**Background**

Builders of small model helicopters and aeroplanes need a metal-cased digital servo of the 23 × 12 mm micro class. It moves swashplates and control surfaces through a pushrod. In this work plastic-cased servos run hot, and linkages sometimes jam in a rough landing. We plan 10,000 a year.

**Goals**

- Stall torque of 0.40 N m with 7.4 V at the plug.
- Continuous work against a 10 N pushrod load on a 12 mm horn.
- 60° in 0.11 s or less, unloaded, at 7.4 V.
- Travel of 90° each way at full command. A control fault must not turn the horn further than 110°.
- Lost motion at the horn of 1° or less.
- A jammed linkage must not burn the servo out at any supply voltage.
- Factory cost below €25, with no more than €10,000 of dedicated tooling.

**Constraints**

- It drops into a 23.5 × 12.5 mm panel opening and is held by M2 screws on 27.8 × 7 mm centres.
- Height of 34 mm at most, including the horn spline.
- Mass of 22 g at most, with a 250 mm lead.
- Standard horns: 25-tooth spline, 3.9 mm across, socket 3 mm deep, M2 centre screw.
- Supply of 4.8 to 8.4 V from the receiver. Three-way plug at 2.54 mm pitch, supply in the middle.
- Pulses centred on 1520 µs, at up to 333 a second.
- Still air up to 35 °C, with constant airframe vibration.

---

## What the horn asks of the drive

The pushrod load needs 10 N × 12 mm = 0.12 N m for long periods. Stall is the strength case, and it is worst at 8.4 V.

I take a bought coreless motor, 10 mm across and 12.4 mm long. At 7.4 V it gives 24,000 rpm unloaded, and 3.3 mN m at 1.2 A stalled, so its winding has 6.17 Ω. Lead, fuse and bridge add about 0.5 Ω, an estimate. With 7.4 V at the plug that leaves 3.3 × 6.17 / 6.67 = 3.05 mN m. With 65% gear efficiency, assumed:

- Torque needs a ratio of at least 0.40 / (0.00305 × 0.65) = 202.
- Speed allows at most 24,000 × 6 / (60 / 0.11) = 264.

Four spur stages of 29/7, 33/7, 29/11 and 32/8 give 206. With 7.4 V at the plug that is 0.41 N m and 700°/s, or 0.086 s for 60°.

With 9% more turns of thinner wire the same motor gives 22,000 rpm, and 3 mN m at 1 A. Behind the same 0.5 Ω that is only 0.402 × 7.4 / 7.9 = 0.38 N m at the horn, so I take the stronger winding. At 8.4 V its stall current is 8.4 / 6.67 = 1.26 A, and the loads after the motor are worked out for 0.46 N m.

## Four stages in 23 mm

| Choice | Taken | Alternative | Why it loses |
|---|---|---|---|
| Gear axes | One pin; the second gear runs loose on the output shaft | A pin for each compound gear, in line | 5 + 5.4 + 6 + 6 + 6 + 4.9 = 33.3 mm from motor edge to output wheel edge |
| Case metal | Aluminium | Zinc casting | About 2.5 cm³ of case gains 10 g, which breaks the 22 g limit |
| Case process | Milling | Aluminium die casting | Three dies don't fit in €10,000, and the seats still need milling |
| Output support | Two ball bearings | Plain bushes | 119 N × 0.15 × 2 mm = 36 N mm lost at the upper one, 8% of stall |
| Position sensor | Potentiometer | Magnet and encoder chip | It adds cost, and the potentiometer already turns with the output |

The wheels are up to 10.1 mm across in a 10.7 mm room, so every axis lies on the centreline. The motor is at x = −5.8, the pin at −0.4 and the output at 5.6. Motor and potentiometer hang under a 2.5 mm deck, with the gears above it. The case is 4.5 + 11.2 + 11.8 = 27.5 mm high, and the spline stands 3.2 mm proud.

## Teeth of 0.3 module

One module serves all eight gears, which saves hobs and set-ups. A 7-tooth pinion needs a profile shift of 0.59 to escape undercut. All pinions have +0.6 and all wheels −0.6, so the centre distances stay standard.

The last mesh carries 0.46 / 0.0048 = 96 N at the pitch circle. Over a 3.2 mm face that is about 1,870 MPa of contact stress at the pitch point when stalled, and 950 MPa under the running load. Both gears there are case-hardened. The third wheel sees about 1,310 and 670 MPa, and is drawn at 32 HRC. Both meshes have yet to be compared with the contact limits of their steels; if the third wheel falls short, it must be harder.

A pinion cut in one piece with its wheel would need run-out for the hob between them. The pinion of each compound gear is therefore separate and hobbed right through. Its teeth are turned down at one end and pressed into a matching toothed hole. The hole grips their tips, and the flanks, with 0.02 mm of play a side, take over if the grip slips.

## Holding the output shaft

At stall a 12 mm horn pulls with 38 N, 4.6 mm above the middle of the upper bearing. The bearings are 10.8 mm apart. With the tooth force in the worst direction for each, the upper one (4 × 7 × 2) carries 55 + 64 = 119 N and the lower (1.5 × 5 × 2) 16 + 38 = 54 N. The second gear also loads the shaft, but its tooth forces partly oppose these and lower both figures slightly. Both loads are still to be checked against the bearings' static ratings.

A shoulder on the stem puts a push on the horn into the lower bearing, so the second gear doesn't bear it. The output has 0.05 mm of end play.

A lug on the output wheel meets the ends of a recess in the gear cover at 100° each way. It bears on about 0.53 × 0.95 mm, so stall gives 117 N / 0.50 mm² = 230 MPa. 6061-T6 yields at about 276 MPa.

## Lost motion

Lost motion is backlash plus bore play, referred to the horn:

- last stage: (0.012 + 0.03) / 4.8 = 0.50°
- third stage: (0.012 + 0.05) / 4.35 / 4 = 0.20°
- first two stages: about 0.1°

The total is 0.8°. This is why the two slow stages get 0.012 mm of backlash and the fast ones 0.03. The potentiometer's rotor springs onto a flat on the shaft and adds none.

## Getting the heat out

At the running load the winding loses 0.33² × 6.2 = 0.7 W. The can is bonded into the middle case over 8.8 mm of its length. Four grooves, 0.35 mm deep, add 8 × 0.35 / 11.2 = 25% to the area of the long sides. They leave 0.4 mm of wall beside the board and cut into the screw holes at the corners.

## Materials and processes

| Pieces | Material | Process | What it asks of the shape |
|---|---|---|---|
| Three case pieces | 6061-T6, anodised | Milled | Shaft seats cut from one side; rounded inner corners |
| Motor pinion, three wheels | 42CrMo4, 32 HRC | Turned, broached, hobbed | Through holes |
| Three pinions | 16MnCr5, case-hardened | Turned, hobbed | Nothing outside the root circle beyond the teeth |
| Output gear with shaft | 16MnCr5, case-hardened | Turned, spline rolled, lug milled, hobbed, ground | Lug ends at radius 4.2, inside the 4.245 root |
| Control board | FR4, four layers | Etched, reflowed | Hollow end round the motor |
| Grommet | Silicone | Moulded | Flat back as parting face |
| Pad | Foam | Die-cut | Flat disc |

Motor, potentiometer, bearings, hardened pin, bronze shims, plug and M1.4 × 18 screws are bought.

## Board and wires

The 12.7 × 10 mm board slopes at 20° beside the motor. Its far corners stand on a ledge and its long edges on a rebate. Silicone paste bonds it, and a 2 mm foam pad, squeezed by 0.6, presses on the paste. The motor leads loop round the pad, so the board can be lifted for soldering. Three thin wires run to the potentiometer. The lead leaves through a grommet trapped in the bottom cover.

A resettable fuse holds 0.5 A. With 4.8 V a stalled motor draws only 0.72 A, which may never open it, so the firmware must cut the drive back to the rated current after 0.6 s of blockage.

## Assembly and service

1. Press pinions into wheels, and bond the motor pinion to its shaft.
2. Lay the gear cover open side up. Fit upper bearing, pin and output gear, then stack the greased gears and shims.
3. Press the lower bearing into the middle case and lower the case on.
4. Bond in motor and potentiometer, the latter at neutral.
5. Thread the grommet, solder, seat and pot the board.
6. Close the bottom cover with four screws, which bite 3.2 mm into the gear cover.

With the screws out, the gear cover lifts off and the gears can be changed. Motor and potentiometer are bonded, so they are replaced with the middle case.

## Check against the brief

| Target | Verdict |
|---|---|
| Stall 0.40 N m at the plug | To be tested at the horn with 7.4 V at the plug: 0.00305 × 206 × 0.65 = 0.41, but the 65% is assumed, and below 64% the servo falls short. The motor must then be wound stronger still, and teeth, bearings and stops worked out again |
| 10 N on 12 mm, continuous | Torque met, at 29% of stall with 7.4 V and 45% with 4.8 V; heating to be tested |
| 60° in 0.11 s | To be tested: 0.086 s at the motor's free speed, and starting and friction add to that |
| 90° each way, never past 110° | Stops and the potentiometer's 220° track leave room for the travel; full command is to be tested with the firmware. The limit is missed as yet: the stops at 100° hold the stall torque with little in hand, and a full-speed impact loads them harder. As 276 / 230 = 1.2 times stall already makes them yield, the recess ends must be of hardened steel, sized for the impact and tried at full speed |
| Lost motion 1° | 0.8° at nominal play, as long as no wheel slips on its pinion; to be tested at the tolerance limits. A slip of the third wheel would add 0.04 / 1.2 / 4 = 0.48° and break the limit, so its grip at the loosest press must be worked out against the stall torque |
| Jammed linkage | Missed until the firmware is written and tried on a jammed horn from 4.8 to 8.4 V |
| Panel opening and screws | Body and screws fit: 23 × 12, 2.5 mm holes on 27.8 × 7. Fitting is to be tested: the grommet projects 3.1 mm, so the servo goes in tilted, lead end first. Its diagonal is then 23.4 mm, so a panel of any real thickness must bend the rubber aside. If it won't bend far enough by hand, the grommet must project less |
| Height 34 mm | Met: 30.7 |
| Mass 22 g | 19 g estimated; to be weighed |
| Horn fit | Met: 25 teeth, 3.9 across, 3.2 proud, M2 |
| Supply, plug and pulses | Plug met; electronics to be tested with the firmware |
| 35 °C still air | To be tested |
| Vibration | Locking patches on the screws, bonded parts; to be tested |
| Cost and tooling | Not costed. Milling, one gear module, one pin and the potentiometer serve it. Before release, the parts and work at 10,000 a year must be added up against €25, and the hobs, broaches, spline rolling dies, fixtures, grommet mould and pad die against €10,000 |

The bottom joint has no gasket and the upper bearing is open, so this servo isn't for wet use.

The model that follows still has plain aluminium stops and no firmware, so it isn't ready for release.

design.py (build123d, millimetres) builds the pieces and their assembly, and ends with product, the parts list, where each made piece names the folder of its shop programs. Its other words: bodies: what moves as one, the first standing still; joins: how the copies of a body hold; joints: a tree, each at 0 in the pose drawn; stops: copies that meet at the end of a range; couples: gears, screws, belts and cables; cables: drawn only; order: each copy with the way it comes from, and how far; show: about six seconds of the product at work; in_place: wound, tied or threaded where it sits; yearly: how many are made in a year; spec: the ratings, loads, sizes and flows of such a product; drives: what moves each axis; tools: tool points with their payload; tolerances: datums, sizes and fits that matter, by piece. Part 1 of 2:

FILE: design.py
"""Metal-cased digital micro servo, 23 x 12, 4.8 to 8.4 V, 206 : 1, lying on a long side.

The pieces are drawn in the servo's own axes: X along the case toward the lead, Y across it,
Z along the output shaft, from the lower rim of the middle case.
"""

from math import acos, cos, degrees, pi, radians, sin, sqrt, tan
from typing import NamedTuple

from build123d import *


# ---- Case, all three pieces
LENGTH, WIDTH, CORNER_R = 23, 12, 1
EDGE, BOSS_EDGE = 0.1, 0.15  # breaks on the outer edges
LEAD_IN, SMALL_LEAD_IN = 0.3, 0.15  # the small one where the wall is under 0.8
SCREW_X, SCREW_Y = 20.8, 9.8
SCREW_D, SCREW_PITCH, SCREW_L, SCREW_CLEAR = 1.4, 0.3, 18, 1.5  # M1.4 x 18
SCREW_HEAD_D, SCREW_HEAD_H = 2, 0.5  # JCIS 10-70 type 1
OUTPUT_X = 5.6
DRILL_ANGLE = 140

# ---- Middle case
MIDDLE_H = 11.2
GROOVES, GROOVE_W, GROOVE_PITCH, FIRST_RIB = 4, 1.1, 2.2, 1.2
GROOVE_FLOOR_L, GROOVE_FLOOR_W = 24.5, 11.3  # the floors are an oval that runs out of the end faces
BAY_L, BAY_W = 22, 10.5
BAY_DEPTH = 5.6
LEDGE_Z, LEDGE_R = 2.8, 0.75  # the ledge under the board's far corners, and the corners of its recess
REBATE_DEPTH, REBATE_R = 0.5, 0.8
SEAT_Z = 9.3  # underside of the deck, where motor and potentiometer stop
SPIGOT_H, SPIGOT_PLAY = 0.6, 0.06
DECK_Z = MIDDLE_H + SPIGOT_H
MOTOR_GAP, POT_GAP = 0.1, 0.2  # for glue, on the diameter; nose and stem do the centring
KEY_W, KEY_REACH = 2.6, 5.6  # notch that clocks the potentiometer
SHAFT_HOLE_D = 3.3

# ---- Gear cover, heights from its joint face
SHOULDER_H = 5.9
TAB_Z, TAB_T, TAB_SPAN, TAB_R = 3.5, 1.1, 31.5, 0.8
TAB_HOLE_D, TAB_HOLE_X, TAB_HOLE_Y = 2.5, 27.8, 7
BOSS_D, BOSS_H = 11.5, 10.8
COLLAR_D, COLLAR_H = 9, 11.8
LOBE_D, LOBE_H = 8, 10.4
CREASE_R = 1.3  # the cutter's radius between lobe and boss
GEAR_ROOM_L, GEAR_ROOM_W, GEAR_ROOM_H = 21.9, 10.7, 5.3
BOSS_ROOM_D, LOBE_ROOM_D, BOSS_ROOM_H = 10.2, 5.2, 8.3
LIP_D, LIP_T = 5.5, 0.4
SEAT_LEAD_ANGLE = 30  # of the lead-ins that have no room for 45
THREAD_DEPTH, TAP_DRILL_DEPTH = 3.9, 4.8
TRAVEL, OVERTRAVEL = 90, 10  # the controller's range each way, and from there to the stops
STOP_R, STOP_SLOT_W = 3.7, 2.6

# ---- Bottom cover, depths from its rim
BOTTOM_H, BOTTOM_WALL = 4.5, 0.7
BOTTOM_DEPTH = 4
POST_R, POST_FILLET = 1.5, 0.8
STEP_R, STEP_DEPTH = 1.15, 0.9
LUG_H, LUG_REACH, LUG_PLAY = 0.4, 1.9, 0.04
MOTOR_RELIEF_D = 10.4
NOTCH_W, NOTCH_DEPTH = 4.7, 2.15


# ---- Gear train: four involute spur stages
MODULE = 0.3
PRESSURE_ANGLE, SHIFT = 20, 0.6  # no pinion is undercut
FAST_BACKLASH, SLOW_BACKLASH = 0.015, 0.006  # off each gear; with the bores' play the output has 0.8 deg


class Gear(NamedTuple):
    teeth: int
    shift: float
    backlash: float
    addendum: float = 1  # in modules, beyond the shift
    dedendum: float = 1.25

    @property
    def pitch_r(self):
        return MODULE * self.teeth / 2

    @property
    def tip_d(self):
        return 2 * (self.pitch_r + MODULE * (self.shift + self.addendum))

    @property
    def root_d(self):
        return 2 * (self.pitch_r + MODULE * (self.shift - self.dedendum))


MOTOR_PINION, WHEEL_1 = Gear(7, SHIFT, FAST_BACKLASH, 0.8), Gear(29, -SHIFT, FAST_BACKLASH)
PINION_1, WHEEL_2 = Gear(7, SHIFT, FAST_BACKLASH, 0.8), Gear(33, -SHIFT, FAST_BACKLASH)
PINION_2, WHEEL_3 = Gear(11, SHIFT, SLOW_BACKLASH, 0.9), Gear(29, -SHIFT, SLOW_BACKLASH)
PINION_3, OUTPUT_WHEEL = Gear(8, SHIFT, SLOW_BACKLASH, 0.85), Gear(32, -SHIFT, SLOW_BACKLASH)
PIN_X = OUTPUT_X - OUTPUT_WHEEL.pitch_r - PINION_3.pitch_r
MOTOR_X = PIN_X - WHEEL_1.pitch_r - MOTOR_PINION.pitch_r
STAGES = [wheel.teeth / pinion.teeth for pinion, wheel in
          ((MOTOR_PINION, WHEEL_1), (PINION_1, WHEEL_2), (PINION_2, WHEEL_3), (PINION_3, OUTPUT_WHEEL))]
RATIO = STAGES[0] * STAGES[1] * STAGES[2] * STAGES[3]
FACE_1, FACE_2, FACE_3, FACE_4 = 0.8, 1.1, 1.6, 3.2  # widths of the wheels
STUB_1, STUB_2, STUB_3 = 2.35, 3.55, 2.65  # the pinions' teeth are turned down to these inside the wheels
STUB_FILLET = 0.2  # the wheel's countersink clears it
MOTOR_PINION_L, PINION_1_L, PINION_2_L, PINION_3_L = 1.8, 2.2, 2.95, 5.1
CROWN = 0.1  # the tooth ends fall back, so that thrust bears inside the root circle
SLEEVE_D, SLEEVE_L = 2.7, 1.1  # the second gear stands on the lower bearing
PRESS, RUN, END_PLAY, GLUE_GAP = 0.015, 0.01, 0.05, 0.02
STUB_BAND, HOLE_BAND = (-0.007, 0.016), (-0.004, 0.004)  # of a hardened stub and its wheel's hole: every pair is tight
FLANK_PLAY = 0.02  # a side, between a stub's teeth and its broached hole
PIN_BORE, STEM_BORE = 1, 2
PINION_BORE = 1.02  # of the gears on the pin: it still runs free once the wheel's press has closed it
PIN_D, PIN_L = PIN_BORE - RUN, 11  # 1 f6: it runs in the gears and slides into the deck
PIN_SEAT_D, PIN_COVER_DEPTH, PIN_DECK_DEPTH = 0.98, 1.6, 1.9  # pressed to the floor of its hole in the cover
PIN_DRILL, PIN_COVER_FIT, PIN_DECK_FIT = 0.95, 1.5, 1.6  # the pin's holes are drilled, then sized so deep
SHIM_D, SHIM_BORE, SHIM_T = 2, 1.05, 0.1  # under, between and over the gears on the pin
GEAR_1_Z = DECK_Z + SHIM_T
GEAR_2_Z = DECK_Z + SLEEVE_L
GEAR_3_Z = GEAR_1_Z + PINION_1_L + END_PLAY + SHIM_T
SHIM_ZS = (DECK_Z, GEAR_3_Z - SHIM_T, GEAR_3_Z + PINION_3_L + END_PLAY)
PIN_Z = MIDDLE_H + BOSS_ROOM_H + PIN_COVER_DEPTH - PIN_L
THRUST_D, THRUST_H = 2.8, 0.1  # the output wheel's face toward the second pinion
OUTPUT_Z = GEAR_2_Z + PINION_2_L + END_PLAY + THRUST_H
MOTOR_PINION_Z = 11.2

# ---- Output shaft and its bearings
UPPER_BEARING = (4, 7, 2, 4.8, 6.2)  # MR74: bore, outside, width, over the inner ring, inside the outer
LOWER_BEARING = (1.5, 5, 2, 2.6, 4)  # 691X
RACE_DEPTH = 0.2
SEAT_PRESS = 0.01  # on the outer rings
UPPER_SEAT_D, LOWER_SEAT_D = UPPER_BEARING[1] - SEAT_PRESS, LOWER_BEARING[1] - SEAT_PRESS
UPPER_MOUTH_D = UPPER_SEAT_D + 2 * LEAD_IN * tan(radians(SEAT_LEAD_ANGLE))
SPLINE_D, SPLINE_TOP = 3.9, 26.2
SPLINE_TEETH, SPLINE_ROOT_D, SPLINE_LAND = 25, 3.5, 0.1  # 25T micro servo spline, for a horn socket 3 deep at most
JOURNAL_TOP = MIDDLE_H + COLLAR_H - LIP_T
SPLINE_Z = JOURNAL_TOP + LEAD_IN
UPPER_BEARING_Z = JOURNAL_TOP - UPPER_BEARING[2]
# each seat is cut with its joint face, and both shoulders in one grinding, to 0.015: the end play never closes
HUB_D, HUB_TOP = 5, UPPER_BEARING_Z - END_PLAY  # the shoulder under the upper bearing
JOURNAL_PLAY = 0.005  # g5: both journals slide in their bearings, so the gear cover lifts off
TIP_D, JOURNAL_D = LOWER_BEARING[0] - JOURNAL_PLAY, UPPER_BEARING[0] - JOURNAL_PLAY
STEM_D = STEM_BORE - 2 * RUN  # the second gear's axle; its shoulder puts the horn's thrust on the lower bearing
STEM_Z, FLAT_L, FLAT_AT = 6.4, 3.2, 0.5  # the flat turns the potentiometer
FLAT_GRIP = 0.03  # the acetal rotor springs on the flat, so that no motion is lost
HORN_R = 12
HORN_THREAD, HORN_PITCH, HORN_THREAD_DEPTH, HORN_DRILL_DEPTH = 2, 0.4, 4, 5  # M2 horn screw
STOP_LUG_D, STOP_LUG_H, STOP_LUG_REACH = 2.5, 1.25, 4.2  # it ends inside the root circle, where the hob passes
STOP_SLOT_ANGLE = TRAVEL + OVERTRAVEL - degrees((STOP_SLOT_W - STOP_LUG_D) / 2 / STOP_R)

# ---- Motor
MOTOR_D, CAP_T, MOTOR_TURN = 10, 0.7, -26
MOTOR_L, CAN_WALL = 12.4, 0.5
NOSE_D, NOSE_H, NOSE_PLAY = 3.5, 1.2, 0.02
MOTOR_SHAFT_D, MOTOR_FLAT_AT = 1, 0.4
MOTOR_PINION_MOUTH = MOTOR_SHAFT_D + 2 * EDGE
MAGNET_D, MAGNET_L, COIL_D, COIL_WALL, COIL_L, COMMUTATOR_D = 7.4, 7.6, 8.6, 0.4, 8.2, 2
STAKE = (0.7, 0.8, 0.25)  # the can's rim, staked into each notch of the cap
CAP_NOTCH, CAP_HOLE_D, CAP_HOLE_R, TERMINAL_R, TERMINAL_ANGLE = 1.2, 0.8, 1.8, 3, -45
MOTOR_RPM, MOTOR_STALL, EFFICIENCY = 24000, 0.0033, 0.65  # at 7.4 V, N m
MOTOR_OHMS, SUPPLY_OHMS = 6.17, 0.5  # the winding; lead, fuse and bridge together

# ---- Potentiometer
POT_D, POT_H, POT_ROTOR_D, POT_PLAY = 9, 3.4, 3.4, 0.04
POT_TAG_X, POT_TAG_PITCH, POT_TAG = -3.2, 1.3, (0.3, 0.7, 1)

# ---- Control board, in its own axes from the tips of its hollow end
BOARD_L, BOARD_W, BOARD_T, BOARD_SLANT = 12.7, 10, 0.8, 20
HOLLOW_W, HOLLOW_DEPTH = 8.4, 2.2
BOARD_END_W, BOARD_TAPER_L = 6, 3
# its far corners stand on the ledge, against the bay's end wall; its long edges lie on the rebate's floor
BOARD_STOP_X = (BAY_L - BAY_W + sqrt(BAY_W**2 - BOARD_END_W**2)) / 2
BOARD_X = BOARD_STOP_X - BOARD_L * cos(radians(BOARD_SLANT)) - BOARD_T * sin(radians(BOARD_SLANT))
BOARD_Z = LEDGE_Z - BOARD_L * sin(radians(BOARD_SLANT))
BOARD_REST_X = BOARD_X + (REBATE_DEPTH - BOARD_Z) / tan(radians(BOARD_SLANT))
LEDGE_X = BOARD_REST_X - LEDGE_R + sqrt(LEDGE_R**2 - (LEDGE_R - (BAY_W - BOARD_W) / 2) ** 2)
LEAD_PAD_X, LEAD_PAD_L, MOTOR_PAD_X, MOTOR_PAD_Y, POT_PAD_X = 9, 2.4, 2.4, 3.55, 3
SWITCH_X, SWITCH_W, SWITCH_H = 6.3, 2.1, 0.8  # the bridge's transistor that lies under the potting
BOARD = Plane((BOARD_X, 0, BOARD_Z), x_dir=(cos(radians(BOARD_SLANT)), 0, sin(radians(BOARD_SLANT))),
              z_dir=(sin(radians(BOARD_SLANT)), 0, -cos(radians(BOARD_SLANT))))

# ---- Lead, grommet, potting and pad
CORE_D, MOTOR_WIRE_D = 1.25, 0.7
POT_WIRE_D = 0.5
NECK_SQUEEZE = 0.2  # of 1.1 of rubber round the lead
NECK_W, NECK_H = NOTCH_W + NECK_SQUEEZE, NOTCH_DEPTH + NECK_SQUEEZE
LEAD_Z = -NECK_H / 2
FLANGE_W, FLANGE_H, INNER_FLANGE_T, OUTER_FLANGE_T, GROMMET_R = 5.8, 3.1, 0.9, 1.4, 0.3
NOSE_L, NOSE_ROOT, NOSE_TIP = 1.7, (5.2, 2.7), (4.9, 2.35)
PAD_D, PAD_T, PAD_X = 5.2, 2, 4.6
PAD_SQUEEZE = 0.6
POTTING_W, POTTING_FROM, POTTING_R = 4.8, 6.2, 1
PLUG_L, PLUG_W, PLUG_T, PLUG_PITCH, PLUG_KEY = 14, 7.8, 2.6, 2.54, 0.7  # JR servo plug
PLUG_AT, PLUG_TURN = (38, -16), -90  # a lead of 250 is drawn 45 long
MOTOR_WIRE_Z, POT_LOOP_X, POT_LOOP_R = -3.55, 3.8, 1.55  # slack to lift the board out for soldering
LEAD_CREST, LEAD_BEND = (22.5, 0.2), (33.5, -4.9)

UP = (Align.CENTER, Align.CENTER, Align.MIN)
DOWN = (Align.CENTER, Align.CENTER, Align.MAX)


def level(z):
    return Plane.XY.offset(z)


def polar(r, angle):
    return r * cos(angle), r * sin(angle)


def rim(part, z):
    """The outer edges of the flat faces at height z."""
    return [edge for face in part.faces().filter_by(Plane.XY) if abs(face.center().Z - z) < 1e-6
            for edge in face.outer_wire().edges()]


def circle_at(part, d, z):
    return [edge for edge in part.edges().filter_by(GeomType.CIRCLE)
            if abs(edge.radius - d / 2) < 1e-6 and abs(edge.arc_center.Z - z) < 1e-6]


def drilled(d, depth):
    """A blind hole with its drill point, from z = 0 down."""
    with BuildPart() as hole:
        with BuildSketch(Plane.XZ):
            Polygon((0, 0), (0, -depth - d / 2 / tan(radians(DRILL_ANGLE / 2))), (d / 2, -depth), (d / 2, 0), align=None)
        revolve(axis=Axis.Z)
    return hole.part


def seat_lead_in(d, depth):
    """The steep lead-in of a seat of diameter d, from z = 0 down."""
    with BuildPart() as cone:
        Cone(d / 2, d / 2 + depth * tan(radians(SEAT_LEAD_ANGLE)), depth, align=DOWN)
    return cone.part


def spotted(mouth_d):
    """The cone that a 90 degree spot drill leaves, from z = 0 down."""
    with BuildPart() as cone:
        Cone(0, mouth_d / 2, mouth_d / 2, align=DOWN)
    return cone.part


def from_below(x, z):
    return Plane((x, 0, z), z_dir=(0, 0, -1))


# ---- Outlines of the case
def plan():
    with BuildSketch() as sketch:
        RectangleRounded(LENGTH, WIDTH, CORNER_R)
    return sketch.sketch


def oval(length, width):
    with BuildSketch() as sketch:
        SlotOverall(length, width)
    return sketch.sketch


def keyhole(big_d, small_d, crease_r):
    """A circle round the output with a lobe round the gear pin."""
    with BuildSketch() as sketch:
        with Locations((OUTPUT_X, 0)):
            Circle(big_d / 2)
        with Locations(((PIN_X + OUTPUT_X) / 2, 0)):
            SlotCenterToCenter(OUTPUT_X - PIN_X, small_d)
        fillet([v for v in sketch.vertices() if PIN_X + 0.1 < v.X < OUTPUT_X], crease_r)
    return sketch.sketch


def tab_plan():
    with BuildSketch() as sketch:
        RectangleRounded(TAB_SPAN, WIDTH, TAB_R)
    return sketch.sketch


def rebate():
    with BuildSketch() as sketch:
        RectangleRounded(BAY_L, BAY_W, REBATE_R)
    return sketch.sketch


def bay():
    """As wide as the potentiometer's cradle, from the motor to the output."""
    with BuildSketch() as sketch:
        with Locations(((MOTOR_X + OUTPUT_X) / 2, 0)):
            SlotCenterToCenter(OUTPUT_X - MOTOR_X, POT_D + POT_GAP)
    return sketch.sketch


def board_recess():
    with BuildSketch() as sketch:
        add(oval(BAY_L, BAY_W))
        with Locations((LEDGE_X, 0)):
            Rectangle(LENGTH, WIDTH, align=(Align.MAX, Align.CENTER), mode=Mode.SUBTRACT)
        fillet(sketch.vertices().group_by(Axis.X)[0], LEDGE_R)
    return sketch.sketch


def key_notch(wider=0):
    with BuildSketch() as sketch:
        with Locations((OUTPUT_X - KEY_REACH / 2, 0)):
            SlotOverall(KEY_REACH + 2 * wider, KEY_W + 2 * wider)
    return sketch.sketch


def corner_steps():
    """The four case corners, each rounded about its screw."""
    with BuildSketch() as sketch:
        with GridLocations(SCREW_X + 2 * STEP_R, SCREW_Y + 2 * STEP_R, 2, 2):
            RectangleRounded(4 * STEP_R, 4 * STEP_R, STEP_R)
    return sketch.sketch


def bottom_pocket():
    with BuildSketch() as sketch:
        Rectangle(LENGTH - 2 * BOTTOM_WALL, WIDTH - 2 * BOTTOM_WALL)
        with GridLocations(SCREW_X, SCREW_Y, 2, 2):
            Circle(POST_R, mode=Mode.SUBTRACT)
        fillet([v for v in sketch.vertices()
                if abs(v.X) > LENGTH / 2 - BOTTOM_WALL - 0.01 or abs(v.Y) > WIDTH / 2 - BOTTOM_WALL - 0.01], POST_FILLET)
    return sketch.sketch


def lug_outline():
    with BuildSketch() as sketch:
        RectangleRounded(BAY_L - 2 * LUG_PLAY, BAY_W - 2 * LUG_PLAY, REBATE_R)
    return sketch.sketch


def lugs():
    """Islands at the corners that enter the middle case's rebate."""
    inner_x, inner_y = SCREW_X / 2 - LUG_REACH, SCREW_Y / 2 - LUG_REACH
    with BuildSketch() as sketch:
        add(lug_outline())
        Rectangle(2 * inner_x, WIDTH, mode=Mode.SUBTRACT)
        Rectangle(LENGTH, 2 * inner_y, mode=Mode.SUBTRACT)
    return sketch.sketch


# ---- Case
def make_middle_case():
    with BuildPart() as case:
        extrude(plan(), MIDDLE_H)
        chamfer(rim(case.part, 0) + rim(case.part, MIDDLE_H), EDGE)
        # cooling grooves
        with BuildSketch(*[level(FIRST_RIB + k * GROOVE_PITCH) for k in range(GROOVES)]):
            Rectangle(LENGTH + 4, WIDTH + 4)
            add(oval(GROOVE_FLOOR_L, GROOVE_FLOOR_W), mode=Mode.SUBTRACT)
        extrude(amount=GROOVE_W, mode=Mode.SUBTRACT)
        # the raised deck centres the gear cover
        with BuildSketch(level(MIDDLE_H)):
            add(oval(GEAR_ROOM_L - SPIGOT_PLAY, GEAR_ROOM_W - SPIGOT_PLAY))
        extrude(amount=SPIGOT_H)
        chamfer(rim(case.part, DECK_Z), LEAD_IN)
        # rebate for the bottom cover, recess whose ledges seat the board, and the bay behind it
        extrude(rebate(), REBATE_DEPTH, mode=Mode.SUBTRACT)
        chamfer(case.faces().sort_by(Axis.Z)[0].inner_wires().edges(), EDGE)
        extrude(board_recess(), LEDGE_Z, dir=(0, 0, 1), mode=Mode.SUBTRACT)
        extrude(bay(), BAY_DEPTH, mode=Mode.SUBTRACT)
        # cradles for motor and potentiometer, with their lead-ins
        with BuildSketch():
            with Locations((MOTOR_X, 0)):
                Circle((MOTOR_D + MOTOR_GAP) / 2)
            with Locations((OUTPUT_X, 0)):
                Circle((POT_D + POT_GAP) / 2)
            add(key_notch())
        extrude(amount=SEAT_Z, mode=Mode.SUBTRACT)
        with Locations(from_below(MOTOR_X, REBATE_DEPTH)):
            add(seat_lead_in(MOTOR_D + MOTOR_GAP, SMALL_LEAD_IN), mode=Mode.SUBTRACT)
        with Locations(from_below(OUTPUT_X, LEDGE_Z)):
            add(seat_lead_in(POT_D + POT_GAP, LEAD_IN), mode=Mode.SUBTRACT)
        with BuildSketch(level(BAY_DEPTH)):
            add(key_notch(LEAD_IN))
        extrude(amount=LEAD_IN, taper=45, mode=Mode.SUBTRACT)
        # holes in the deck
        with Locations((MOTOR_X, 0, DECK_Z)):
            Hole(NOSE_D / 2)
        with Locations((OUTPUT_X, 0, DECK_Z)):
            CounterBoreHole(SHAFT_HOLE_D / 2, LOWER_SEAT_D / 2, LOWER_BEARING[2])
        chamfer(circle_at(case.part, LOWER_SEAT_D, DECK_Z) + circle_at(case.part, NOSE_D, SEAT_Z), LEAD_IN)
        with Locations((PIN_X, 0, DECK_Z)):
            add([drilled(PIN_DRILL, PIN_DECK_DEPTH), spotted(PIN_BORE + 2 * SMALL_LEAD_IN)], mode=Mode.SUBTRACT)
            Cylinder(PIN_BORE / 2, PIN_DECK_FIT, align=DOWN, mode=Mode.SUBTRACT)
        with GridLocations(SCREW_X, SCREW_Y, 2, 2):
            Hole(SCREW_CLEAR / 2)
    return case.part


def tabs():
    """The mounting tabs: two holes and an open slot in each, for M2 screws."""
    with BuildPart() as plate:
        with BuildSketch(level(TAB_Z)):
            add(tab_plan())
            with GridLocations(TAB_HOLE_X, TAB_HOLE_Y, 2, 2):
                Circle(TAB_HOLE_D / 2, mode=Mode.SUBTRACT)
            with GridLocations(TAB_SPAN, 0, 2, 1):
                SlotCenterToCenter(TAB_SPAN - TAB_HOLE_X, TAB_HOLE_D, mode=Mode.SUBTRACT)
        extrude(amount=TAB_T)
        chamfer(rim(plate.part, TAB_Z) + rim(plate.part, TAB_Z + TAB_T), EDGE)
    return plate.part


def make_gear_cover():
    seat_z = UPPER_BEARING_Z - MIDDLE_H
    with BuildPart() as cover:
        extrude(plan(), SHOULDER_H)
        chamfer(rim(cover.part, 0) + rim(cover.part, SHOULDER_H), EDGE)
        add(tabs())
        # lobe, output boss and bearing collar
        with BuildSketch(level(SHOULDER_H)):
            add(keyhole(BOSS_D, LOBE_D, CREASE_R))
        extrude(amount=LOBE_H - SHOULDER_H)
        chamfer(rim(cover.part, LOBE_H), EDGE)
        with Locations((OUTPUT_X, 0, SHOULDER_H)):
            Cylinder(BOSS_D / 2, BOSS_H - SHOULDER_H, align=UP)
            Cylinder(COLLAR_D / 2, COLLAR_H - SHOULDER_H, align=UP)
        chamfer(rim(cover.part, BOSS_H) + rim(cover.part, COLLAR_H), BOSS_EDGE)
        # stepped room for the gears
        extrude(oval(GEAR_ROOM_L, GEAR_ROOM_W), GEAR_ROOM_H, mode=Mode.SUBTRACT)
        extrude(keyhole(BOSS_ROOM_D, LOBE_ROOM_D, CREASE_R), BOSS_ROOM_H, mode=Mode.SUBTRACT)
        # the stop lug runs in this recess, whose ends match its flanks
        with BuildSketch(level(BOSS_ROOM_H)):
            SlotArc(Edge.make_circle(STOP_R, Plane((OUTPUT_X, 0, 0)), -STOP_SLOT_ANGLE, STOP_SLOT_ANGLE), STOP_SLOT_W)
            with Locations((OUTPUT_X, 0)):
                Circle(UPPER_MOUTH_D / 2)
        extrude(amount=seat_z - BOSS_ROOM_H, mode=Mode.SUBTRACT)
        # bearing seat with a lead-in all round, pin hole and tapped holes, all from inside
        with Locations(from_below(OUTPUT_X, 0)):
            CounterBoreHole(LIP_D / 2, UPPER_SEAT_D / 2, COLLAR_H - LIP_T)
        with Locations(from_below(OUTPUT_X, seat_z)):
            add(seat_lead_in(UPPER_SEAT_D, LEAD_IN), mode=Mode.SUBTRACT)
        with Locations(from_below(PIN_X, BOSS_ROOM_H)):
            Cylinder(PIN_DRILL / 2, PIN_COVER_DEPTH, align=DOWN, mode=Mode.SUBTRACT)
            Cylinder(PIN_SEAT_D / 2, PIN_COVER_FIT, align=DOWN, mode=Mode.SUBTRACT)
            add(spotted(PIN_SEAT_D + 2 * SMALL_LEAD_IN), mode=Mode.SUBTRACT)
        with Locations(Plane.YX.rotated((0, 0, 90))):
            with GridLocations(SCREW_X, SCREW_Y, 2, 2):
                add(drilled(SCREW_D - SCREW_PITCH, TAP_DRILL_DEPTH), mode=Mode.SUBTRACT)
                Cylinder(SCREW_D / 2, THREAD_DEPTH, align=DOWN, mode=Mode.SUBTRACT)
    return cover.part


def make_bottom_cover():
    with BuildPart() as cover:
        extrude(plan(), -BOTTOM_H)
        chamfer(rim(cover.part, 0) + rim(cover.part, -BOTTOM_H), EDGE)
        # corner lugs with a lead-in
        extrude(lug_outline(), LUG_H)
        chamfer(rim(cover.part, LUG_H), SMALL_LEAD_IN)
        with BuildSketch():
            add(plan())
            add(lugs(), mode=Mode.SUBTRACT)
        extrude(amount=LUG_H, mode=Mode.SUBTRACT)
        # pocket, eased round the motor
        with BuildSketch(level(-BOTTOM_DEPTH)):
            add(bottom_pocket())
            with Locations((MOTOR_X, 0)):
                Circle(MOTOR_RELIEF_D / 2)
        extrude(amount=BOTTOM_H, mode=Mode.SUBTRACT)
        # steps that sink the screw heads
        with BuildSketch(level(-BOTTOM_H)):
            add(corner_steps())
        extrude(amount=STEP_DEPTH, mode=Mode.SUBTRACT)
        # notch for the grommet
        with Locations((LENGTH / 2, 0, 0)):
            Box(4 * BOTTOM_WALL, NOTCH_W, NOTCH_DEPTH, align=DOWN, mode=Mode.SUBTRACT)
        with GridLocations(SCREW_X, SCREW_Y, 2, 2):
            Hole(SCREW_CLEAR / 2)
    return cover.part


# ---- Gears
def flank(gear, top_d):
    """Radius and half angle of a tooth at its root, along its involute, and at top_d."""
    pressure = radians(PRESSURE_ANGLE)
    base_r = gear.pitch_r * cos(pressure)
    thickness = MODULE * (pi / 2 + 2 * gear.shift * tan(pressure)) - gear.backlash

    def half_angle(r):
        angle = acos(min(base_r / r, 1))
        return thickness / (2 * gear.pitch_r) + tan(pressure) - pressure - tan(angle) + angle

    start = max(base_r, gear.root_d / 2)
    return [(r, half_angle(r)) for r in (gear.root_d / 2, start, (start + top_d / 2) / 2, top_d / 2)]


def toothed(gear, top_d=None, phase=0):
    """A gear's outline, with a tooth phase pitches from +X."""
    root, start, middle, top = flank(gear, top_d or gear.tip_d)
    pitch = 2 * pi / gear.teeth
    with BuildSketch() as sketch:
        with BuildLine():
            for k in range(gear.teeth):
                at = (k + phase) * pitch
                for side in (-1, 1):
                    foot, *involute = [polar(r, at + side * half) for r, half in (root, start, middle, top)]
                    if start[0] > root[0]:
                        Line(foot, involute[0])
                    ThreePointArc(*involute)
                ThreePointArc(polar(top[0], at - top[1]), polar(top[0], at), polar(top[0], at + top[1]))
                ThreePointArc(polar(root[0], at + root[1]), polar(root[0], at + pitch / 2), polar(root[0], at + pitch - root[1]))
        make_face()
    return sketch.sketch


def stub_hole(pinion, stub_d):
    """The broached hole of a wheel: it grips the stub on its tips and drives it by the flanks."""
    eased = pinion._replace(backlash=pinion.backlash - 2 * FLANK_PLAY, dedendum=pinion.dedendum - FLANK_PLAY / MODULE)
    return toothed(eased, stub_d - PRESS)


def wheel_mouth(stub_d):
    """A wheel's countersink points the teeth of its hole, and clears the stub's fillet."""
    return stub_d + 2 * SMALL_LEAD_IN


def wheel(gear, face, pinion, stub_d):
    with BuildPart() as part:
        with BuildSketch():
            add(toothed(gear))
            add(stub_hole(pinion, stub_d), mode=Mode.SUBTRACT)
        extrude(amount=face)
        with Locations((0, 0, face)):
            add(spotted(wheel_mouth(stub_d)), mode=Mode.SUBTRACT)
    return part.part


def crowning(gear, length):
    """What is turned off the ends of a pinion's teeth."""
    inner, outer = gear.root_d / 2 + RUN, gear.tip_d / 2 + RUN
    with BuildPart() as cut:
        with BuildSketch(Plane.XZ):
            Polygon((inner, length), (outer, length - CROWN), (outer, length), align=None)
        revolve(axis=Axis.Z)
    return cut.part


def pinion(gear, length, stub_d, stub_l, bore, sleeve_l=0):
    with BuildPart() as part:
        extrude(toothed(gear), length)
        # the stub, with its lead-in and fillet
        with BuildSketch(Plane.XZ) as turned:
            Polygon((stub_d / 2 - EDGE, 0), (gear.tip_d, 0), (gear.tip_d, stub_l), (stub_d / 2, stub_l), (stub_d / 2, EDGE), align=None)
            fillet(turned.vertices().group_by(Axis.Y)[-1].sort_by(Axis.X)[0], STUB_FILLET)
        revolve(axis=Axis.Z, mode=Mode.SUBTRACT)
        add(crowning(gear, length), mode=Mode.SUBTRACT)
        if sleeve_l:
            Cylinder(SLEEVE_D / 2, sleeve_l, align=DOWN)
        Hole(bore / 2)
        chamfer(circle_at(part.part, bore, length) + circle_at(part.part, bore, -sleeve_l), EDGE)
    return part.part


def d_section(d, flat_at):
    with BuildSketch() as sketch:
        Circle(d / 2)
        with Locations((flat_at, 0)):
            Rectangle(d, d, align=(Align.MIN, Align.CENTER), mode=Mode.SUBTRACT)
    return sketch.sketch


def motor_pinion_hole():
    """The shaft's flat drives it and retaining compound holds it, so its thin rim bears no press."""
    return d_section(MOTOR_SHAFT_D + GLUE_GAP, MOTOR_FLAT_AT + GLUE_GAP / 2)


def make_motor_pinion():
    with BuildPart() as part:
        with BuildSketch():
            add(toothed(MOTOR_PINION))
            add(motor_pinion_hole(), mode=Mode.SUBTRACT)
        extrude(amount=MOTOR_PINION_L)
        add(crowning(MOTOR_PINION, MOTOR_PINION_L), mode=Mode.SUBTRACT)
        with Locations(from_below(0, 0)):
            add(spotted(MOTOR_PINION_MOUTH), mode=Mode.SUBTRACT)
    return part.part


def make_first_wheel():
    return wheel(WHEEL_1, FACE_1, PINION_1, STUB_1)


def make_first_pinion():
    return pinion(PINION_1, PINION_1_L, STUB_1, FACE_1, PINION_BORE)


def make_second_wheel():
    return wheel(WHEEL_2, FACE_2, PINION_2, STUB_2)


def make_second_pinion():
    return pinion(PINION_2, PINION_2_L, STUB_2, FACE_2, STEM_BORE, SLEEVE_L)


def make_third_wheel():
    return wheel(WHEEL_3, FACE_3, PINION_3, STUB_3)


def make_third_pinion():
    return pinion(PINION_3, PINION_3_L, STUB_3, FACE_3, PINION_BORE)


def serrations():
    """Corners of the spline's section."""
    pitch, land = 2 * pi / SPLINE_TEETH, SPLINE_LAND / SPLINE_D
    corners = ((SPLINE_D, -land), (SPLINE_D, land), (SPLINE_ROOT_D, pitch / 2 - land), (SPLINE_ROOT_D, pitch / 2 + land))
    return [polar(d / 2, k * pitch + angle) for k in range(SPLINE_TEETH) for d, angle in corners]


def stop_lug():
    """The hub with a round-flanked lug."""
    with BuildSketch() as sketch:
        Circle(HUB_D / 2)
        with Locations((STOP_R, 0)):
            Circle(STOP_LUG_D / 2)
        fillet([v for v in sketch.vertices() if abs(v.Y) > EDGE], CREASE_R)
        Circle(STOP_LUG_REACH, mode=Mode.INTERSECT)
    return sketch.sketch


def make_output_gear():
    """Stem, wheel, stop lug, journal and spline, in one piece."""
    thrust_z = OUTPUT_Z - THRUST_H
    with BuildPart() as gear:
        with BuildSketch(Plane.XZ):
            Polygon((0, STEM_Z), (TIP_D / 2 - LEAD_IN, STEM_Z), (TIP_D / 2, STEM_Z + LEAD_IN), (TIP_D / 2, DECK_Z),
                    (STEM_D / 2, DECK_Z), (STEM_D / 2, thrust_z), (THRUST_D / 2, thrust_z), (THRUST_D / 2 + THRUST_H, OUTPUT_Z),
                    (HUB_D / 2, OUTPUT_Z), (HUB_D / 2, HUB_TOP - EDGE), (HUB_D / 2 - EDGE, HUB_TOP), (JOURNAL_D / 2, HUB_TOP),
                    (JOURNAL_D / 2, JOURNAL_TOP), (SPLINE_D / 2, SPLINE_Z), (SPLINE_D / 2, SPLINE_TOP - LEAD_IN),
                    (SPLINE_D / 2 - LEAD_IN, SPLINE_TOP), (0, SPLINE_TOP), align=None)
        revolve(axis=Axis.Z)
        with BuildSketch(level(SPLINE_Z)):
            Circle(SPLINE_D)
            Polygon(*serrations(), align=None, mode=Mode.SUBTRACT)
        extrude(amount=SPLINE_TOP - SPLINE_Z, mode=Mode.SUBTRACT)
        with BuildSketch(level(OUTPUT_Z)):
            add(toothed(OUTPUT_WHEEL, phase=0.5))
        extrude(amount=FACE_4)
        with BuildSketch(level(OUTPUT_Z + FACE_4)):
            add(stop_lug())
        extrude(amount=STOP_LUG_H)
        with Locations((FLAT_AT, 0, STEM_Z)):
            Box(STEM_D, 2 * STEM_D, FLAT_L, align=(Align.MIN, Align.CENTER, Align.MIN), mode=Mode.SUBTRACT)
        with Locations((0, 0, SPLINE_TOP)):
            add(drilled(HORN_THREAD - HORN_PITCH, HORN_DRILL_DEPTH), mode=Mode.SUBTRACT)
            Cylinder(HORN_THREAD / 2, HORN_THREAD_DEPTH, align=DOWN, mode=Mode.SUBTRACT)
    return gear.part


# ---- Board, grommet and pad
def board_outline():
    with BuildSketch() as sketch:
        with BuildLine():
            side = [(0, HOLLOW_W / 2), (0, BOARD_W / 2), (BOARD_L - BOARD_TAPER_L, BOARD_W / 2), (BOARD_L, BOARD_END_W / 2)]
            Polyline(*[(x, -y) for x, y in side], *reversed(side))
            ThreePointArc((0, HOLLOW_W / 2), (HOLLOW_DEPTH, 0), (0, -HOLLOW_W / 2))
        make_face()
    return sketch.sketch


def make_control_board():
    with BuildPart() as board:
        extrude(board_outline(), BOARD_T, dir=(0, 0, 1))
    return board.part


def lead_way():
    """The section of the flat three-core lead."""
    with BuildSketch() as sketch:
        SlotOverall(3 * CORE_D, CORE_D)
    return sketch.sketch


def make_grommet():
    """x = 0 is the outside of the case; the back, at z = 0, lies against the middle case."""
    with BuildPart() as grommet:
        for x, thickness in ((-BOTTOM_WALL - INNER_FLANGE_T, INNER_FLANGE_T), (0, OUTER_FLANGE_T)):
            with Locations((x, 0, 0)):
                Box(thickness, FLANGE_W, FLANGE_H, align=(Align.MIN, Align.CENTER, Align.MAX))
        fillet(grommet.edges().filter_by(Axis.Z) + grommet.edges().group_by(Axis.Z)[0], GROMMET_R)
        Box(BOTTOM_WALL, NECK_W, NECK_H, align=(Align.MAX, Align.CENTER, Align.MAX))
        for x, (width, height) in ((OUTER_FLANGE_T, NOSE_ROOT), (OUTER_FLANGE_T + NOSE_L, NOSE_TIP)):
            with BuildSketch(Plane.YZ.offset(x)) as nose:
                Rectangle(width, height, align=(Align.CENTER, Align.MAX))
                fillet(nose.vertices().group_by(Axis.Y)[0], GROMMET_R)
        loft()
        fillet(grommet.faces().sort_by(Axis.X)[-1].edges().filter_by(lambda edge: edge.center().Z < -EDGE), GROMMET_R / 2)
        with BuildSketch(Plane.YZ):
            with Locations((0, LEAD_Z)):
                add(lead_way())
        extrude(amount=LENGTH, both=True, mode=Mode.SUBTRACT)
    return grommet.part


def make_foam_pad():
    with BuildPart() as pad:
        Cylinder(PAD_D / 2, PAD_T, align=UP)
    return pad.part


def on_board(x, y, z):
    return BOARD.from_local_coords((x, y, z))


def lead_joint():
    """Where the middle core is soldered to its pad."""
    return on_board(LEAD_PAD_X - LEAD_PAD_L / 3, 0, BOARD_T + CORE_D / 2)


# ---- Bought parts
def make_potting():
    """A metered mound of stiff silicone paste over the lead's joints; it bonds the seated board to the case wall."""
    start, front, back = on_board(POTTING_FROM, 0, BOARD_T), on_board(BOARD_L, 0, BOARD_T), on_board(BOARD_L, 0, 0)
    crown = -BOTTOM_DEPTH + PAD_T - PAD_SQUEEZE
    grommet_x = LENGTH / 2 - BOTTOM_WALL - INNER_FLANGE_T
    with BuildPart() as potting:
        with BuildSketch(Plane.XZ) as section:
            Polygon((start.X, start.Z), (start.X, crown), (grommet_x, crown), (grommet_x, 0), (BAY_L / 2, 0),
                    (BAY_L / 2, back.Z), (back.X, back.Z), (front.X, front.Z), align=None)
            fillet(section.vertices().group_by(Axis.Y)[0].sort_by(Axis.X)[0], POTTING_R)
        extrude(amount=POTTING_W / 2, both=True)
        with BuildSketch(Plane.YZ):
            with Locations((0, crown)):
                RectangleRounded(POTTING_W, MIDDLE_H, POTTING_R, align=(Align.CENTER, Align.MIN))
        extrude(amount=LENGTH, mode=Mode.INTERSECT)
        extrude(oval(BAY_L, BAY_W), BOTTOM_H, both=True, mode=Mode.INTERSECT)
        for x, z in ((lead_joint().X, lead_joint().Z), (grommet_x, LEAD_Z)):
            with BuildSketch(Plane.YZ.offset(x)):
                with Locations((0, z)):
                    add(lead_way())
        loft(mode=Mode.SUBTRACT)
        with BuildSketch(BOARD.offset(BOARD_T)):
            with Locations((SWITCH_X, 0)):
                Rectangle(SWITCH_W, SWITCH_W)
        extrude(amount=SWITCH_H, mode=Mode.SUBTRACT)
    return potting.part


def ring(bore, outside, width):
    with BuildPart() as part:
        Cylinder(outside / 2, width, align=UP)
        Hole(bore / 2)
    return part.part


def race(bearing, play):
    _, _, width, inner, outer = bearing
    ball_r = (outer - inner) / 4 + RACE_DEPTH
    with BuildPart() as balls:
        with Locations((0, 0, width / 2)):
            Torus((inner + outer) / 4, ball_r + play)
    return balls.part


def make_inner_ring(bearing):
    bore, _, width, inner, _ = bearing
    with BuildPart() as part:
        add(ring(bore, inner, width))
        add(race(bearing, RUN), mode=Mode.SUBTRACT)
    return part.part


def make_outer_ring(bearing):
    """With its balls."""
    _, outside, width, _, outer = bearing
    with BuildPart() as part:
        add(ring(outer, outside, width))
        chamfer(circle_at(part.part, outside, 0) + circle_at(part.part, outside, width), EDGE)
        add(race(bearing, 0))
    return part.part


def make_gear_pin():
    with BuildPart() as pin:
        Cylinder(PIN_D / 2, PIN_L, align=UP)
        chamfer(pin.edges().filter_by(GeomType.CIRCLE), SMALL_LEAD_IN)
    return pin.part


def make_case_screw():
    with BuildPart() as screw:
        Cylinder(SCREW_HEAD_D / 2, SCREW_HEAD_H, align=UP)
        fillet(rim(screw.part, SCREW_HEAD_H), SCREW_HEAD_H / 3)
        Cylinder(SCREW_D / 2, SCREW_L, align=DOWN)
        chamfer(rim(screw.part, -SCREW_L), SCREW_PITCH / 2)
        with BuildSketch(level(SCREW_HEAD_H)):
            Rectangle(SCREW_D, SCREW_PITCH)
            Rectangle(SCREW_PITCH, SCREW_D)
        extrude(amount=EDGE - SCREW_HEAD_H, mode=Mode.SUBTRACT)
    return screw.part


def make_motor_can():
    """Front face at z = 0; the magnet stands inside the winding."""
    with BuildPart() as can:
        Cylinder(MOTOR_D / 2, MOTOR_L - CAP_T, align=DOWN)
        fillet(rim(can.part, 0), LEAD_IN)
        Cylinder((NOSE_D - NOSE_PLAY) / 2, NOSE_H, align=UP)
        chamfer(rim(can.part, NOSE_H), EDGE)
        with Locations((0, 0, -CAN_WALL)):
            Cylinder(MOTOR_D / 2 - CAN_WALL, MOTOR_L, align=DOWN, mode=Mode.SUBTRACT)
            Cylinder(MAGNET_D / 2, MAGNET_L, align=DOWN)
        Hole((MOTOR_SHAFT_D + RUN) / 2)
        with Locations((0, 0, CAP_T - MOTOR_L)):
            with PolarLocations(MOTOR_D / 2 - EDGE, 4):
                Box(*STAKE, align=(Align.MAX, Align.CENTER, Align.MAX))
    return can.part


def make_motor_cap():
    with BuildPart() as cap:
        with BuildSketch(level(-MOTOR_L)):
            Circle(MOTOR_D / 2 - EDGE)
            with PolarLocations(MOTOR_D / 2, 4):
                Rectangle(2 * CAP_NOTCH, CAP_NOTCH, mode=Mode.SUBTRACT)
        extrude(amount=CAP_T)
        with Locations((0, 0, CAP_T - MOTOR_L)):
            Cylinder(MOTOR_D / 2 - CAN_WALL, CAP_T, align=UP)
        with BuildSketch(level(-MOTOR_L)):
            with PolarLocations(CAP_HOLE_R, 2, 90):
                Circle(CAP_HOLE_D / 2)
            with PolarLocations(TERMINAL_R, 2, TERMINAL_ANGLE):
                Circle(MOTOR_WIRE_D / 2)
        extrude(amount=CAP_T, mode=Mode.SUBTRACT)
    return cap.part


def make_motor_rotor():
    """Shaft with its flat, cup winding and commutator."""
    shoulder = MOTOR_PINION_Z + EDGE - SEAT_Z
    heel, cup = 2 * CAP_T + END_PLAY - MOTOR_L, -2 * CAN_WALL - COIL_L
    with BuildPart() as rotor:
        with Locations((0, 0, cup)):
            Cylinder(COIL_D / 2, COIL_L, align=UP)
            Cylinder(COMMUTATOR_D / 2, cup - heel, align=DOWN)
        with Locations((0, 0, cup + 2 * COIL_WALL)):
            Cylinder(COIL_D / 2 - COIL_WALL, COIL_L, align=UP, mode=Mode.SUBTRACT)
        with Locations((0, 0, cup)):
            Cylinder(MOTOR_SHAFT_D / 2, shoulder - cup, align=UP)
        with BuildSketch(level(shoulder)):
            add(d_section(MOTOR_SHAFT_D, MOTOR_FLAT_AT))
        extrude(amount=MOTOR_PINION_L - EDGE)
    return rotor.part


def make_pot_body():
    """Mounting face at z = 0, with a lug that clocks it and three solder tags."""
    with BuildPart() as pot:
        with BuildSketch():
            Circle(POT_D / 2)
            with Locations((-KEY_REACH / 2, 0)):
                SlotOverall(KEY_REACH - POT_GAP, KEY_W - POT_GAP)
        extrude(amount=-POT_H)
        Hole((POT_ROTOR_D + POT_PLAY) / 2)
        with Locations((POT_TAG_X, 0, -POT_H)):
            with GridLocations(0, POT_TAG_PITCH, 1, 3):
                Box(*POT_TAG, align=DOWN)
    return pot.part


def make_pot_rotor():
    with BuildPart() as rotor:
        with Locations((0, 0, -POT_H)):
            Cylinder(POT_ROTOR_D / 2, POT_H - 2 * EDGE, align=UP)
        extrude(d_section(LOWER_BEARING[0], FLAT_AT - FLAT_GRIP), POT_H, dir=(0, 0, -1), mode=Mode.SUBTRACT)
    return rotor.part


def make_plug():
    """JR servo plug: three sockets at 2.54, keyed by two chamfers; the lead enters at x = 0."""
    with BuildPart() as plug:
        Box(PLUG_L, PLUG_W, PLUG_T, align=(Align.MIN, Align.CENTER, Align.MIN))
        chamfer(plug.edges().filter_by(Axis.X).group_by(Axis.Z)[-1], PLUG_KEY)
        for x, mouth in ((0, CORE_D + 0.3), (PLUG_L, 1)):
            with Locations((x, 0, PLUG_T / 2)):
                with GridLocations(0, PLUG_PITCH, 1, 3):
                    Box(PLUG_L / 2, mouth, mouth, mode=Mode.SUBTRACT)
        with Locations((PLUG_L / 2, 0, PLUG_T)):
            with GridLocations(0, PLUG_PITCH, 1, 3):
                Box(PLUG_PITCH, CORE_D, PLUG_KEY, mode=Mode.SUBTRACT)
    return plug.part

# ---- Assembly
SERVO = Location((0, 0, WIDTH / 2), (-90, 0, 0))
PLUG = Location((*PLUG_AT, 0), (0, 0, PLUG_TURN))
MOTOR = Location((MOTOR_X, 0, SEAT_Z), (0, 0, MOTOR_TURN))

if __name__ == "__main__":
    case_screw, shim = make_case_screw(), ring(SHIM_BORE, SHIM_D, SHIM_T)
    screw_seats = [seat * Location((0, 0, STEP_DEPTH - BOTTOM_H), (180, 0, 0)) for seat in GridLocations(SCREW_X, SCREW_Y, 2, 2)]
    assembly = Compound(children=[
        SERVO * make_middle_case(),  # Middle case-1
        SERVO * Pos(0, 0, MIDDLE_H) * make_gear_cover(),  # Gear cover-1
        SERVO * make_bottom_cover(),  # Bottom cover-1
        *[SERVO * seat * case_screw for seat in screw_seats],  # Case screw
        SERVO * MOTOR * make_motor_can(),  # Motor can-1
        SERVO * MOTOR * make_motor_cap(),  # Motor cap-1
        SERVO * Pos(MOTOR_X, 0, SEAT_Z) * make_motor_rotor(),  # Motor rotor-1
        SERVO * Pos(MOTOR_X, 0, MOTOR_PINION_Z) * make_motor_pinion(),  # Motor pinion-1
        SERVO * Pos(PIN_X, 0, PIN_Z) * make_gear_pin(),  # Gear pin-1
        *[SERVO * Pos(PIN_X, 0, z) * shim for z in SHIM_ZS],  # Shim
        SERVO * Pos(PIN_X, 0, GEAR_1_Z) * make_first_wheel(),  # First wheel-1
        SERVO * Pos(PIN_X, 0, GEAR_1_Z) * make_first_pinion(),  # First pinion-1
        SERVO * Pos(OUTPUT_X, 0, GEAR_2_Z) * make_second_wheel(),  # Second wheel-1
        SERVO * Pos(OUTPUT_X, 0, GEAR_2_Z) * make_second_pinion(),  # Second pinion-1
        SERVO * Pos(PIN_X, 0, GEAR_3_Z) * make_third_wheel(),  # Third wheel-1
        SERVO * Pos(PIN_X, 0, GEAR_3_Z) * make_third_pinion(),  # Third pinion-1
        SERVO * Pos(OUTPUT_X, 0, 0) * make_output_gear(),  # Output gear-1
        SERVO * Pos(OUTPUT_X, 0, UPPER_BEARING_Z) * make_inner_ring(UPPER_BEARING),  # Upper bearing inner ring-1
        SERVO * Pos(OUTPUT_X, 0, UPPER_BEARING_Z) * make_outer_ring(UPPER_BEARING),  # Upper bearing outer ring-1
        SERVO * Pos(OUTPUT_X, 0, DECK_Z - LOWER_BEARING[2]) * make_inner_ring(LOWER_BEARING),  # Lower bearing inner ring-1
        SERVO * Pos(OUTPUT_X, 0, DECK_Z - LOWER_BEARING[2]) * make_outer_ring(LOWER_BEARING),  # Lower bearing outer ring-1
        SERVO * Pos(OUTPUT_X, 0, SEAT_Z) * make_pot_body(),  # Potentiometer body-1
        SERVO * Pos(OUTPUT_X, 0, SEAT_Z) * make_pot_rotor(),  # Potentiometer rotor-1
        SERVO * BOARD.location * make_control_board(),  # Control board-1
        SERVO * make_potting(),  # Potting-1
        SERVO * Pos(LENGTH / 2, 0, 0) * make_grommet(),  # Grommet-1
        SERVO * Pos(PAD_X, 0, -BOTTOM_DEPTH) * make_foam_pad(),  # Foam pad-1
        PLUG * make_plug(),  # Plug-1
    ])


def spot(x, y, z):
    return list((SERVO * Pos(x, y, z)).position)


def way(x, y, z):
    return [x, z, -y]


def wire(d, finish, points):
    return {"d": d, "finish": finish, "through": [["case", at, heading] for at, heading in points]}


def lead_core(k, finish):
    """Core k (1, 0, -1 from the top) from its pad through the grommet; the lead then twists down to its plug."""
    z, joint = WIDTH / 2 + k * CORE_D, lead_joint()
    heading = [*polar(1, radians(PLUG_TURN)), 0]
    return wire(CORE_D, finish, [
        ([joint.X, joint.Z, z], [1, -0.3, 0]),
        ([LENGTH / 2 - BOTTOM_WALL - INNER_FLANGE_T, LEAD_Z, z], [1, 0, 0]),
        ([LENGTH / 2 + OUTER_FLANGE_T + NOSE_L, LEAD_Z, z], [1, 0, 0]),
        ([*LEAD_CREST, z], [1, 0.05, 0]),
        ([*LEAD_BEND, z], [1, -0.9, -0.1]),
        (list((PLUG * Pos(1, k * PLUG_PITCH, PLUG_T / 2)).position), heading)])


def motor_lead(side, lane, finish):
    """From a terminal across the motor's cap, round the foam pad in the inner or outer lane, and back to its pad."""
    x, y = polar(side * TERMINAL_R, radians(MOTOR_TURN + TERMINAL_ANGLE))
    radius = PAD_D / 2 + (lane + 0.6) * (MOTOR_WIRE_D + EDGE)
    back_z = MOTOR_WIRE_Z + (1 - lane) * MOTOR_WIRE_D * 2 / 3  # the inner wire comes back over the outer one
    pad = on_board(MOTOR_PAD_X, -side * MOTOR_PAD_Y, BOARD_T + MOTOR_WIRE_D / 2)
    return wire(MOTOR_WIRE_D, finish, [
        (spot(MOTOR_X + x, y, SEAT_Z - MOTOR_L - MOTOR_WIRE_D / 2), way(1, 0, -0.1)),
        (spot(MOTOR_X + MOTOR_D / 2, y, MOTOR_WIRE_Z), way(1, 0, 0)),
        (spot(PAD_X, -side * radius, MOTOR_WIRE_Z), way(1, 0, 0)),
        (spot(PAD_X + radius, 0, MOTOR_WIRE_Z), way(0, side, 0)),
        (spot(PAD_X, side * radius, back_z), way(-1, 0, 0.15 * (1 - lane))),
        (spot(*pad), way(-1, 0, 0.2))])


def pot_wire(k, finish):
    """From a tag of the potentiometer, in a loop, to the back of the board."""
    y, z = k * POT_TAG_PITCH, SEAT_Z - POT_H - POT_TAG[2] / 2
    pad = on_board(POT_PAD_X, -y, 0)
    return wire(POT_WIRE_D, finish, [
        (spot(OUTPUT_X + POT_TAG_X + POT_TAG[0] / 2, y, z), way(1, 0, 0)),
        (spot(POT_LOOP_X, y, z), way(1, 0, 0)),
        (spot(POT_LOOP_X + POT_LOOP_R, y, z - POT_LOOP_R), way(0, 0, -1)),
        (spot(POT_LOOP_X, y, z - 2 * POT_LOOP_R), way(-1, 0, 0)),
        (spot(*pad), way(-0.3, 0, -1))])


def hinge(name, x, z, **more):
    return {"name": name, "type": "hinge", "on": "case", "moves": name, "at": spot(x, 0, z), "axis": AXIS, **more}


def made(folder, material, finish, **more):
    return {"folder": folder, "material": material, "finish": finish, **more}


def bought(name, material, finish, grams, **more):
    return {"bought": name, "material": material, "finish": finish, "grams": grams, **more}


def put(copies, side, travel):
    return {"put": copies, "from": side, "travel": travel}


def press_bands(name, stub_d, face):
    """The bands of a pinion's stub and of the hole in its wheel, whose teeth run true to that hole."""
    at = [0, 0, face / 2]
    return {f"{name} pinion": {"features": [{"at": at, "d": stub_d, "size": list(STUB_BAND)}]},
            f"{name} wheel": {"datums": [[stub_d, 0, 0], [(stub_d - PRESS) / 2, 0, face / 2]],
                              "features": [{"at": at, "d": stub_d - PRESS, "size": list(HOLE_BAND)}]}}


def compound_gear(name):
    return {"group": f"{name.lower()} gear", "steps": [{"put": [f"{name} wheel-1"]}, put([f"{name} pinion-1"], TOP, 5)]}


AXIS = TOP = [0, 1, 0]
BELOW = [0, -1, 0]
ALUMINIUM, RUBBER = "aluminium 6061-T6", "silicone"
STEEL, CASE_STEEL = "alloy steel 42CrMo4", "case-hardening steel 16MnCr5"  # the first is bought quenched and tempered, 32 HRC
MOTOR_NAME = "coreless DC motor 10 x 12.4, D shaft 1, 7.4 V, 24000 rpm, 3.3 mN m and 1.2 A stalled"
POT_NAME = "servo potentiometer 9 mm, 5k linear, 220 deg, rotor for a 1.5 mm D shaft"
UPPER_NAME, LOWER_NAME = "ball bearing MR74 4 x 7 x 2", "ball bearing 691X 1.5 x 5 x 2"
SCREW_NAME = "pan head screw M1.4 x 18, JCIS 10-70 type 1 head, cross recess, with locking patch"
SCREWS = [f"Case screw-{k}" for k in (1, 2, 3, 4)]
STALL = MOTOR_STALL * RATIO * EFFICIENCY * MOTOR_OHMS / (MOTOR_OHMS + SUPPLY_OHMS)  # with 7.4 V at the plug

product = {
    "name": "Metal-cased digital micro servo",
    "yearly": 10000,
    "pieces": {
        "Middle case": made("middle_case", ALUMINIUM, "#d9982b anodised aluminium"),
        "Gear cover": made("gear_cover", ALUMINIUM, "#1d1d21 anodised aluminium"),
        "Bottom cover": made("bottom_cover", ALUMINIUM, "#1d1d21 anodised aluminium"),
        "Motor pinion": made("motor_pinion", STEEL, "steel"),
        "First wheel": made("first_wheel", STEEL, "steel"),
        "First pinion": made("first_pinion", CASE_STEEL, "steel"),
        "Second wheel": made("second_wheel", STEEL, "steel"),
        "Second pinion": made("second_pinion", CASE_STEEL, "steel"),
        "Third wheel": made("third_wheel", STEEL, "steel"),
        "Third pinion": made("third_pinion", CASE_STEEL, "steel"),
        "Output gear": made("output_gear", CASE_STEEL, "bright steel"),
        "Control board": made("control_board", "FR4", "green"),
        "Grommet": made("grommet", RUBBER, "black rubber"),
        "Foam pad": made("foam_pad", "foam", "#b5b0ad foam"),
        "Case screw": bought(SCREW_NAME, "stainless steel 304", "stainless steel", 0.2,
                             threads=[{"male": True, "d": SCREW_D, "pitch": SCREW_PITCH, "from": [0, 0, 0], "to": [0, 0, -SCREW_L]}]),
        "Motor can": bought(MOTOR_NAME, "steel, nickel plated", "nickel", 3.9),
        "Motor cap": bought(MOTOR_NAME, "PBT-GF30", "black plastic", 0.15),
        "Motor rotor": bought(MOTOR_NAME, "copper", "copper", 0.6),
        "Potentiometer body": bought(POT_NAME, "PBT-GF30", "#2f7d4a plastic", 0.4),
        "Potentiometer rotor": bought(POT_NAME, "acetal (POM)", "white plastic", 0.03),
        "Upper bearing inner ring": bought(UPPER_NAME, "bearing steel 100Cr6", "steel", 0.08),
        "Upper bearing outer ring": bought(UPPER_NAME, "bearing steel 100Cr6", "steel", 0.15),
        "Lower bearing inner ring": bought(LOWER_NAME, "bearing steel 100Cr6", "steel", 0.05),
        "Lower bearing outer ring": bought(LOWER_NAME, "bearing steel 100Cr6", "steel", 0.13),
        "Gear pin": bought("hardened ground pin 1 f6 x 11, 60 HRC", "bearing steel 100Cr6", "steel", 0.07),
        "Shim": bought("shim washer 1.05 x 2 x 0.1", "phosphor bronze", "bronze", 0.002),
        "Potting": bought("black silicone potting paste, non-slump, neutral cure", "silicone", "black rubber", 0.1),
        "Plug": bought("JR servo plug, 3 crimp sockets at 2.54, 3 A", "PA6", "black plastic", 0.5),
    },
    "bodies": {
        "case": ["Middle case-1"],
        "output": ["Output gear-1", "Upper bearing inner ring-1", "Lower bearing inner ring-1", "Potentiometer rotor-1"],
        "third gear": ["Third wheel-1", "Third pinion-1"],
        "second gear": ["Second wheel-1", "Second pinion-1"],
        "first gear": ["First wheel-1", "First pinion-1"],
        "rotor": ["Motor rotor-1", "Motor pinion-1"],
    },
    # Teeth, gear pin and stem run in grease, which isn't drawn
    "joins": [
        ["Motor can-1", "Middle case-1", "glue"],
        ["Potentiometer body-1", "Middle case-1", "glue"],
        ["Lower bearing outer ring-1", "Middle case-1", "press"],
        ["Upper bearing outer ring-1", "Gear cover-1", "press"],
        ["Gear pin-1", "Gear cover-1", "press"],
        ["Motor pinion-1", "Motor rotor-1", "glue"],
        ["First pinion-1", "First wheel-1", "press"],
        ["Second pinion-1", "Second wheel-1", "press"],
        ["Third pinion-1", "Third wheel-1", "press"],
        ["Control board-1", "Potting-1", "glue"],
        ["Potting-1", "Middle case-1", "glue"],
        ["Foam pad-1", "Bottom cover-1", "glue"],
    ],
    "tolerances": {**press_bands("First", STUB_1, FACE_1), **press_bands("Second", STUB_2, FACE_2),
                   **press_bands("Third", STUB_3, FACE_3)},
    "joints": [
        hinge("output", OUTPUT_X, UPPER_BEARING_Z, range=[-TRAVEL, TRAVEL]),
        hinge("third gear", PIN_X, GEAR_3_Z),
        hinge("second gear", OUTPUT_X, GEAR_2_Z),  # it runs on the output's stem; its turn is counted from the case
        hinge("first gear", PIN_X, GEAR_1_Z),
        hinge("rotor", MOTOR_X, SEAT_Z),
    ],
    "stops": [{"joint": "output", "at": end, "between": ["Output gear-1", "Gear cover-1"]}
              for end in (-TRAVEL - OVERTRAVEL, TRAVEL + OVERTRAVEL)],
    "couples": [
        {"follows": "third gear", "drive": "output", "ratio": -STAGES[3], "between": ["Third pinion-1", "Output gear-1"]},
        {"follows": "second gear", "drive": "third gear", "ratio": -STAGES[2], "between": ["Second pinion-1", "Third wheel-1"]},
        {"follows": "first gear", "drive": "second gear", "ratio": -STAGES[1], "between": ["First pinion-1", "Second wheel-1"]},
        {"follows": "rotor", "drive": "first gear", "ratio": -STAGES[0], "between": ["Motor pinion-1", "First wheel-1"]},
    ],
    "drives": [{"joint": "output", "by": ["Motor can-1", "Motor rotor-1"], "rated": round(0.3 * STALL, 2),
                "peak": round(STALL - 0.005, 2), "speed": round(6 * MOTOR_RPM / RATIO, -1), "brake": False}],
    # The load acts on the pushrod hole of the user's horn, which isn't drawn
    "tools": [{"on": "Output gear-1", "at": spot(OUTPUT_X + HORN_R, 0, SPLINE_TOP), "payload_kg": 1}],
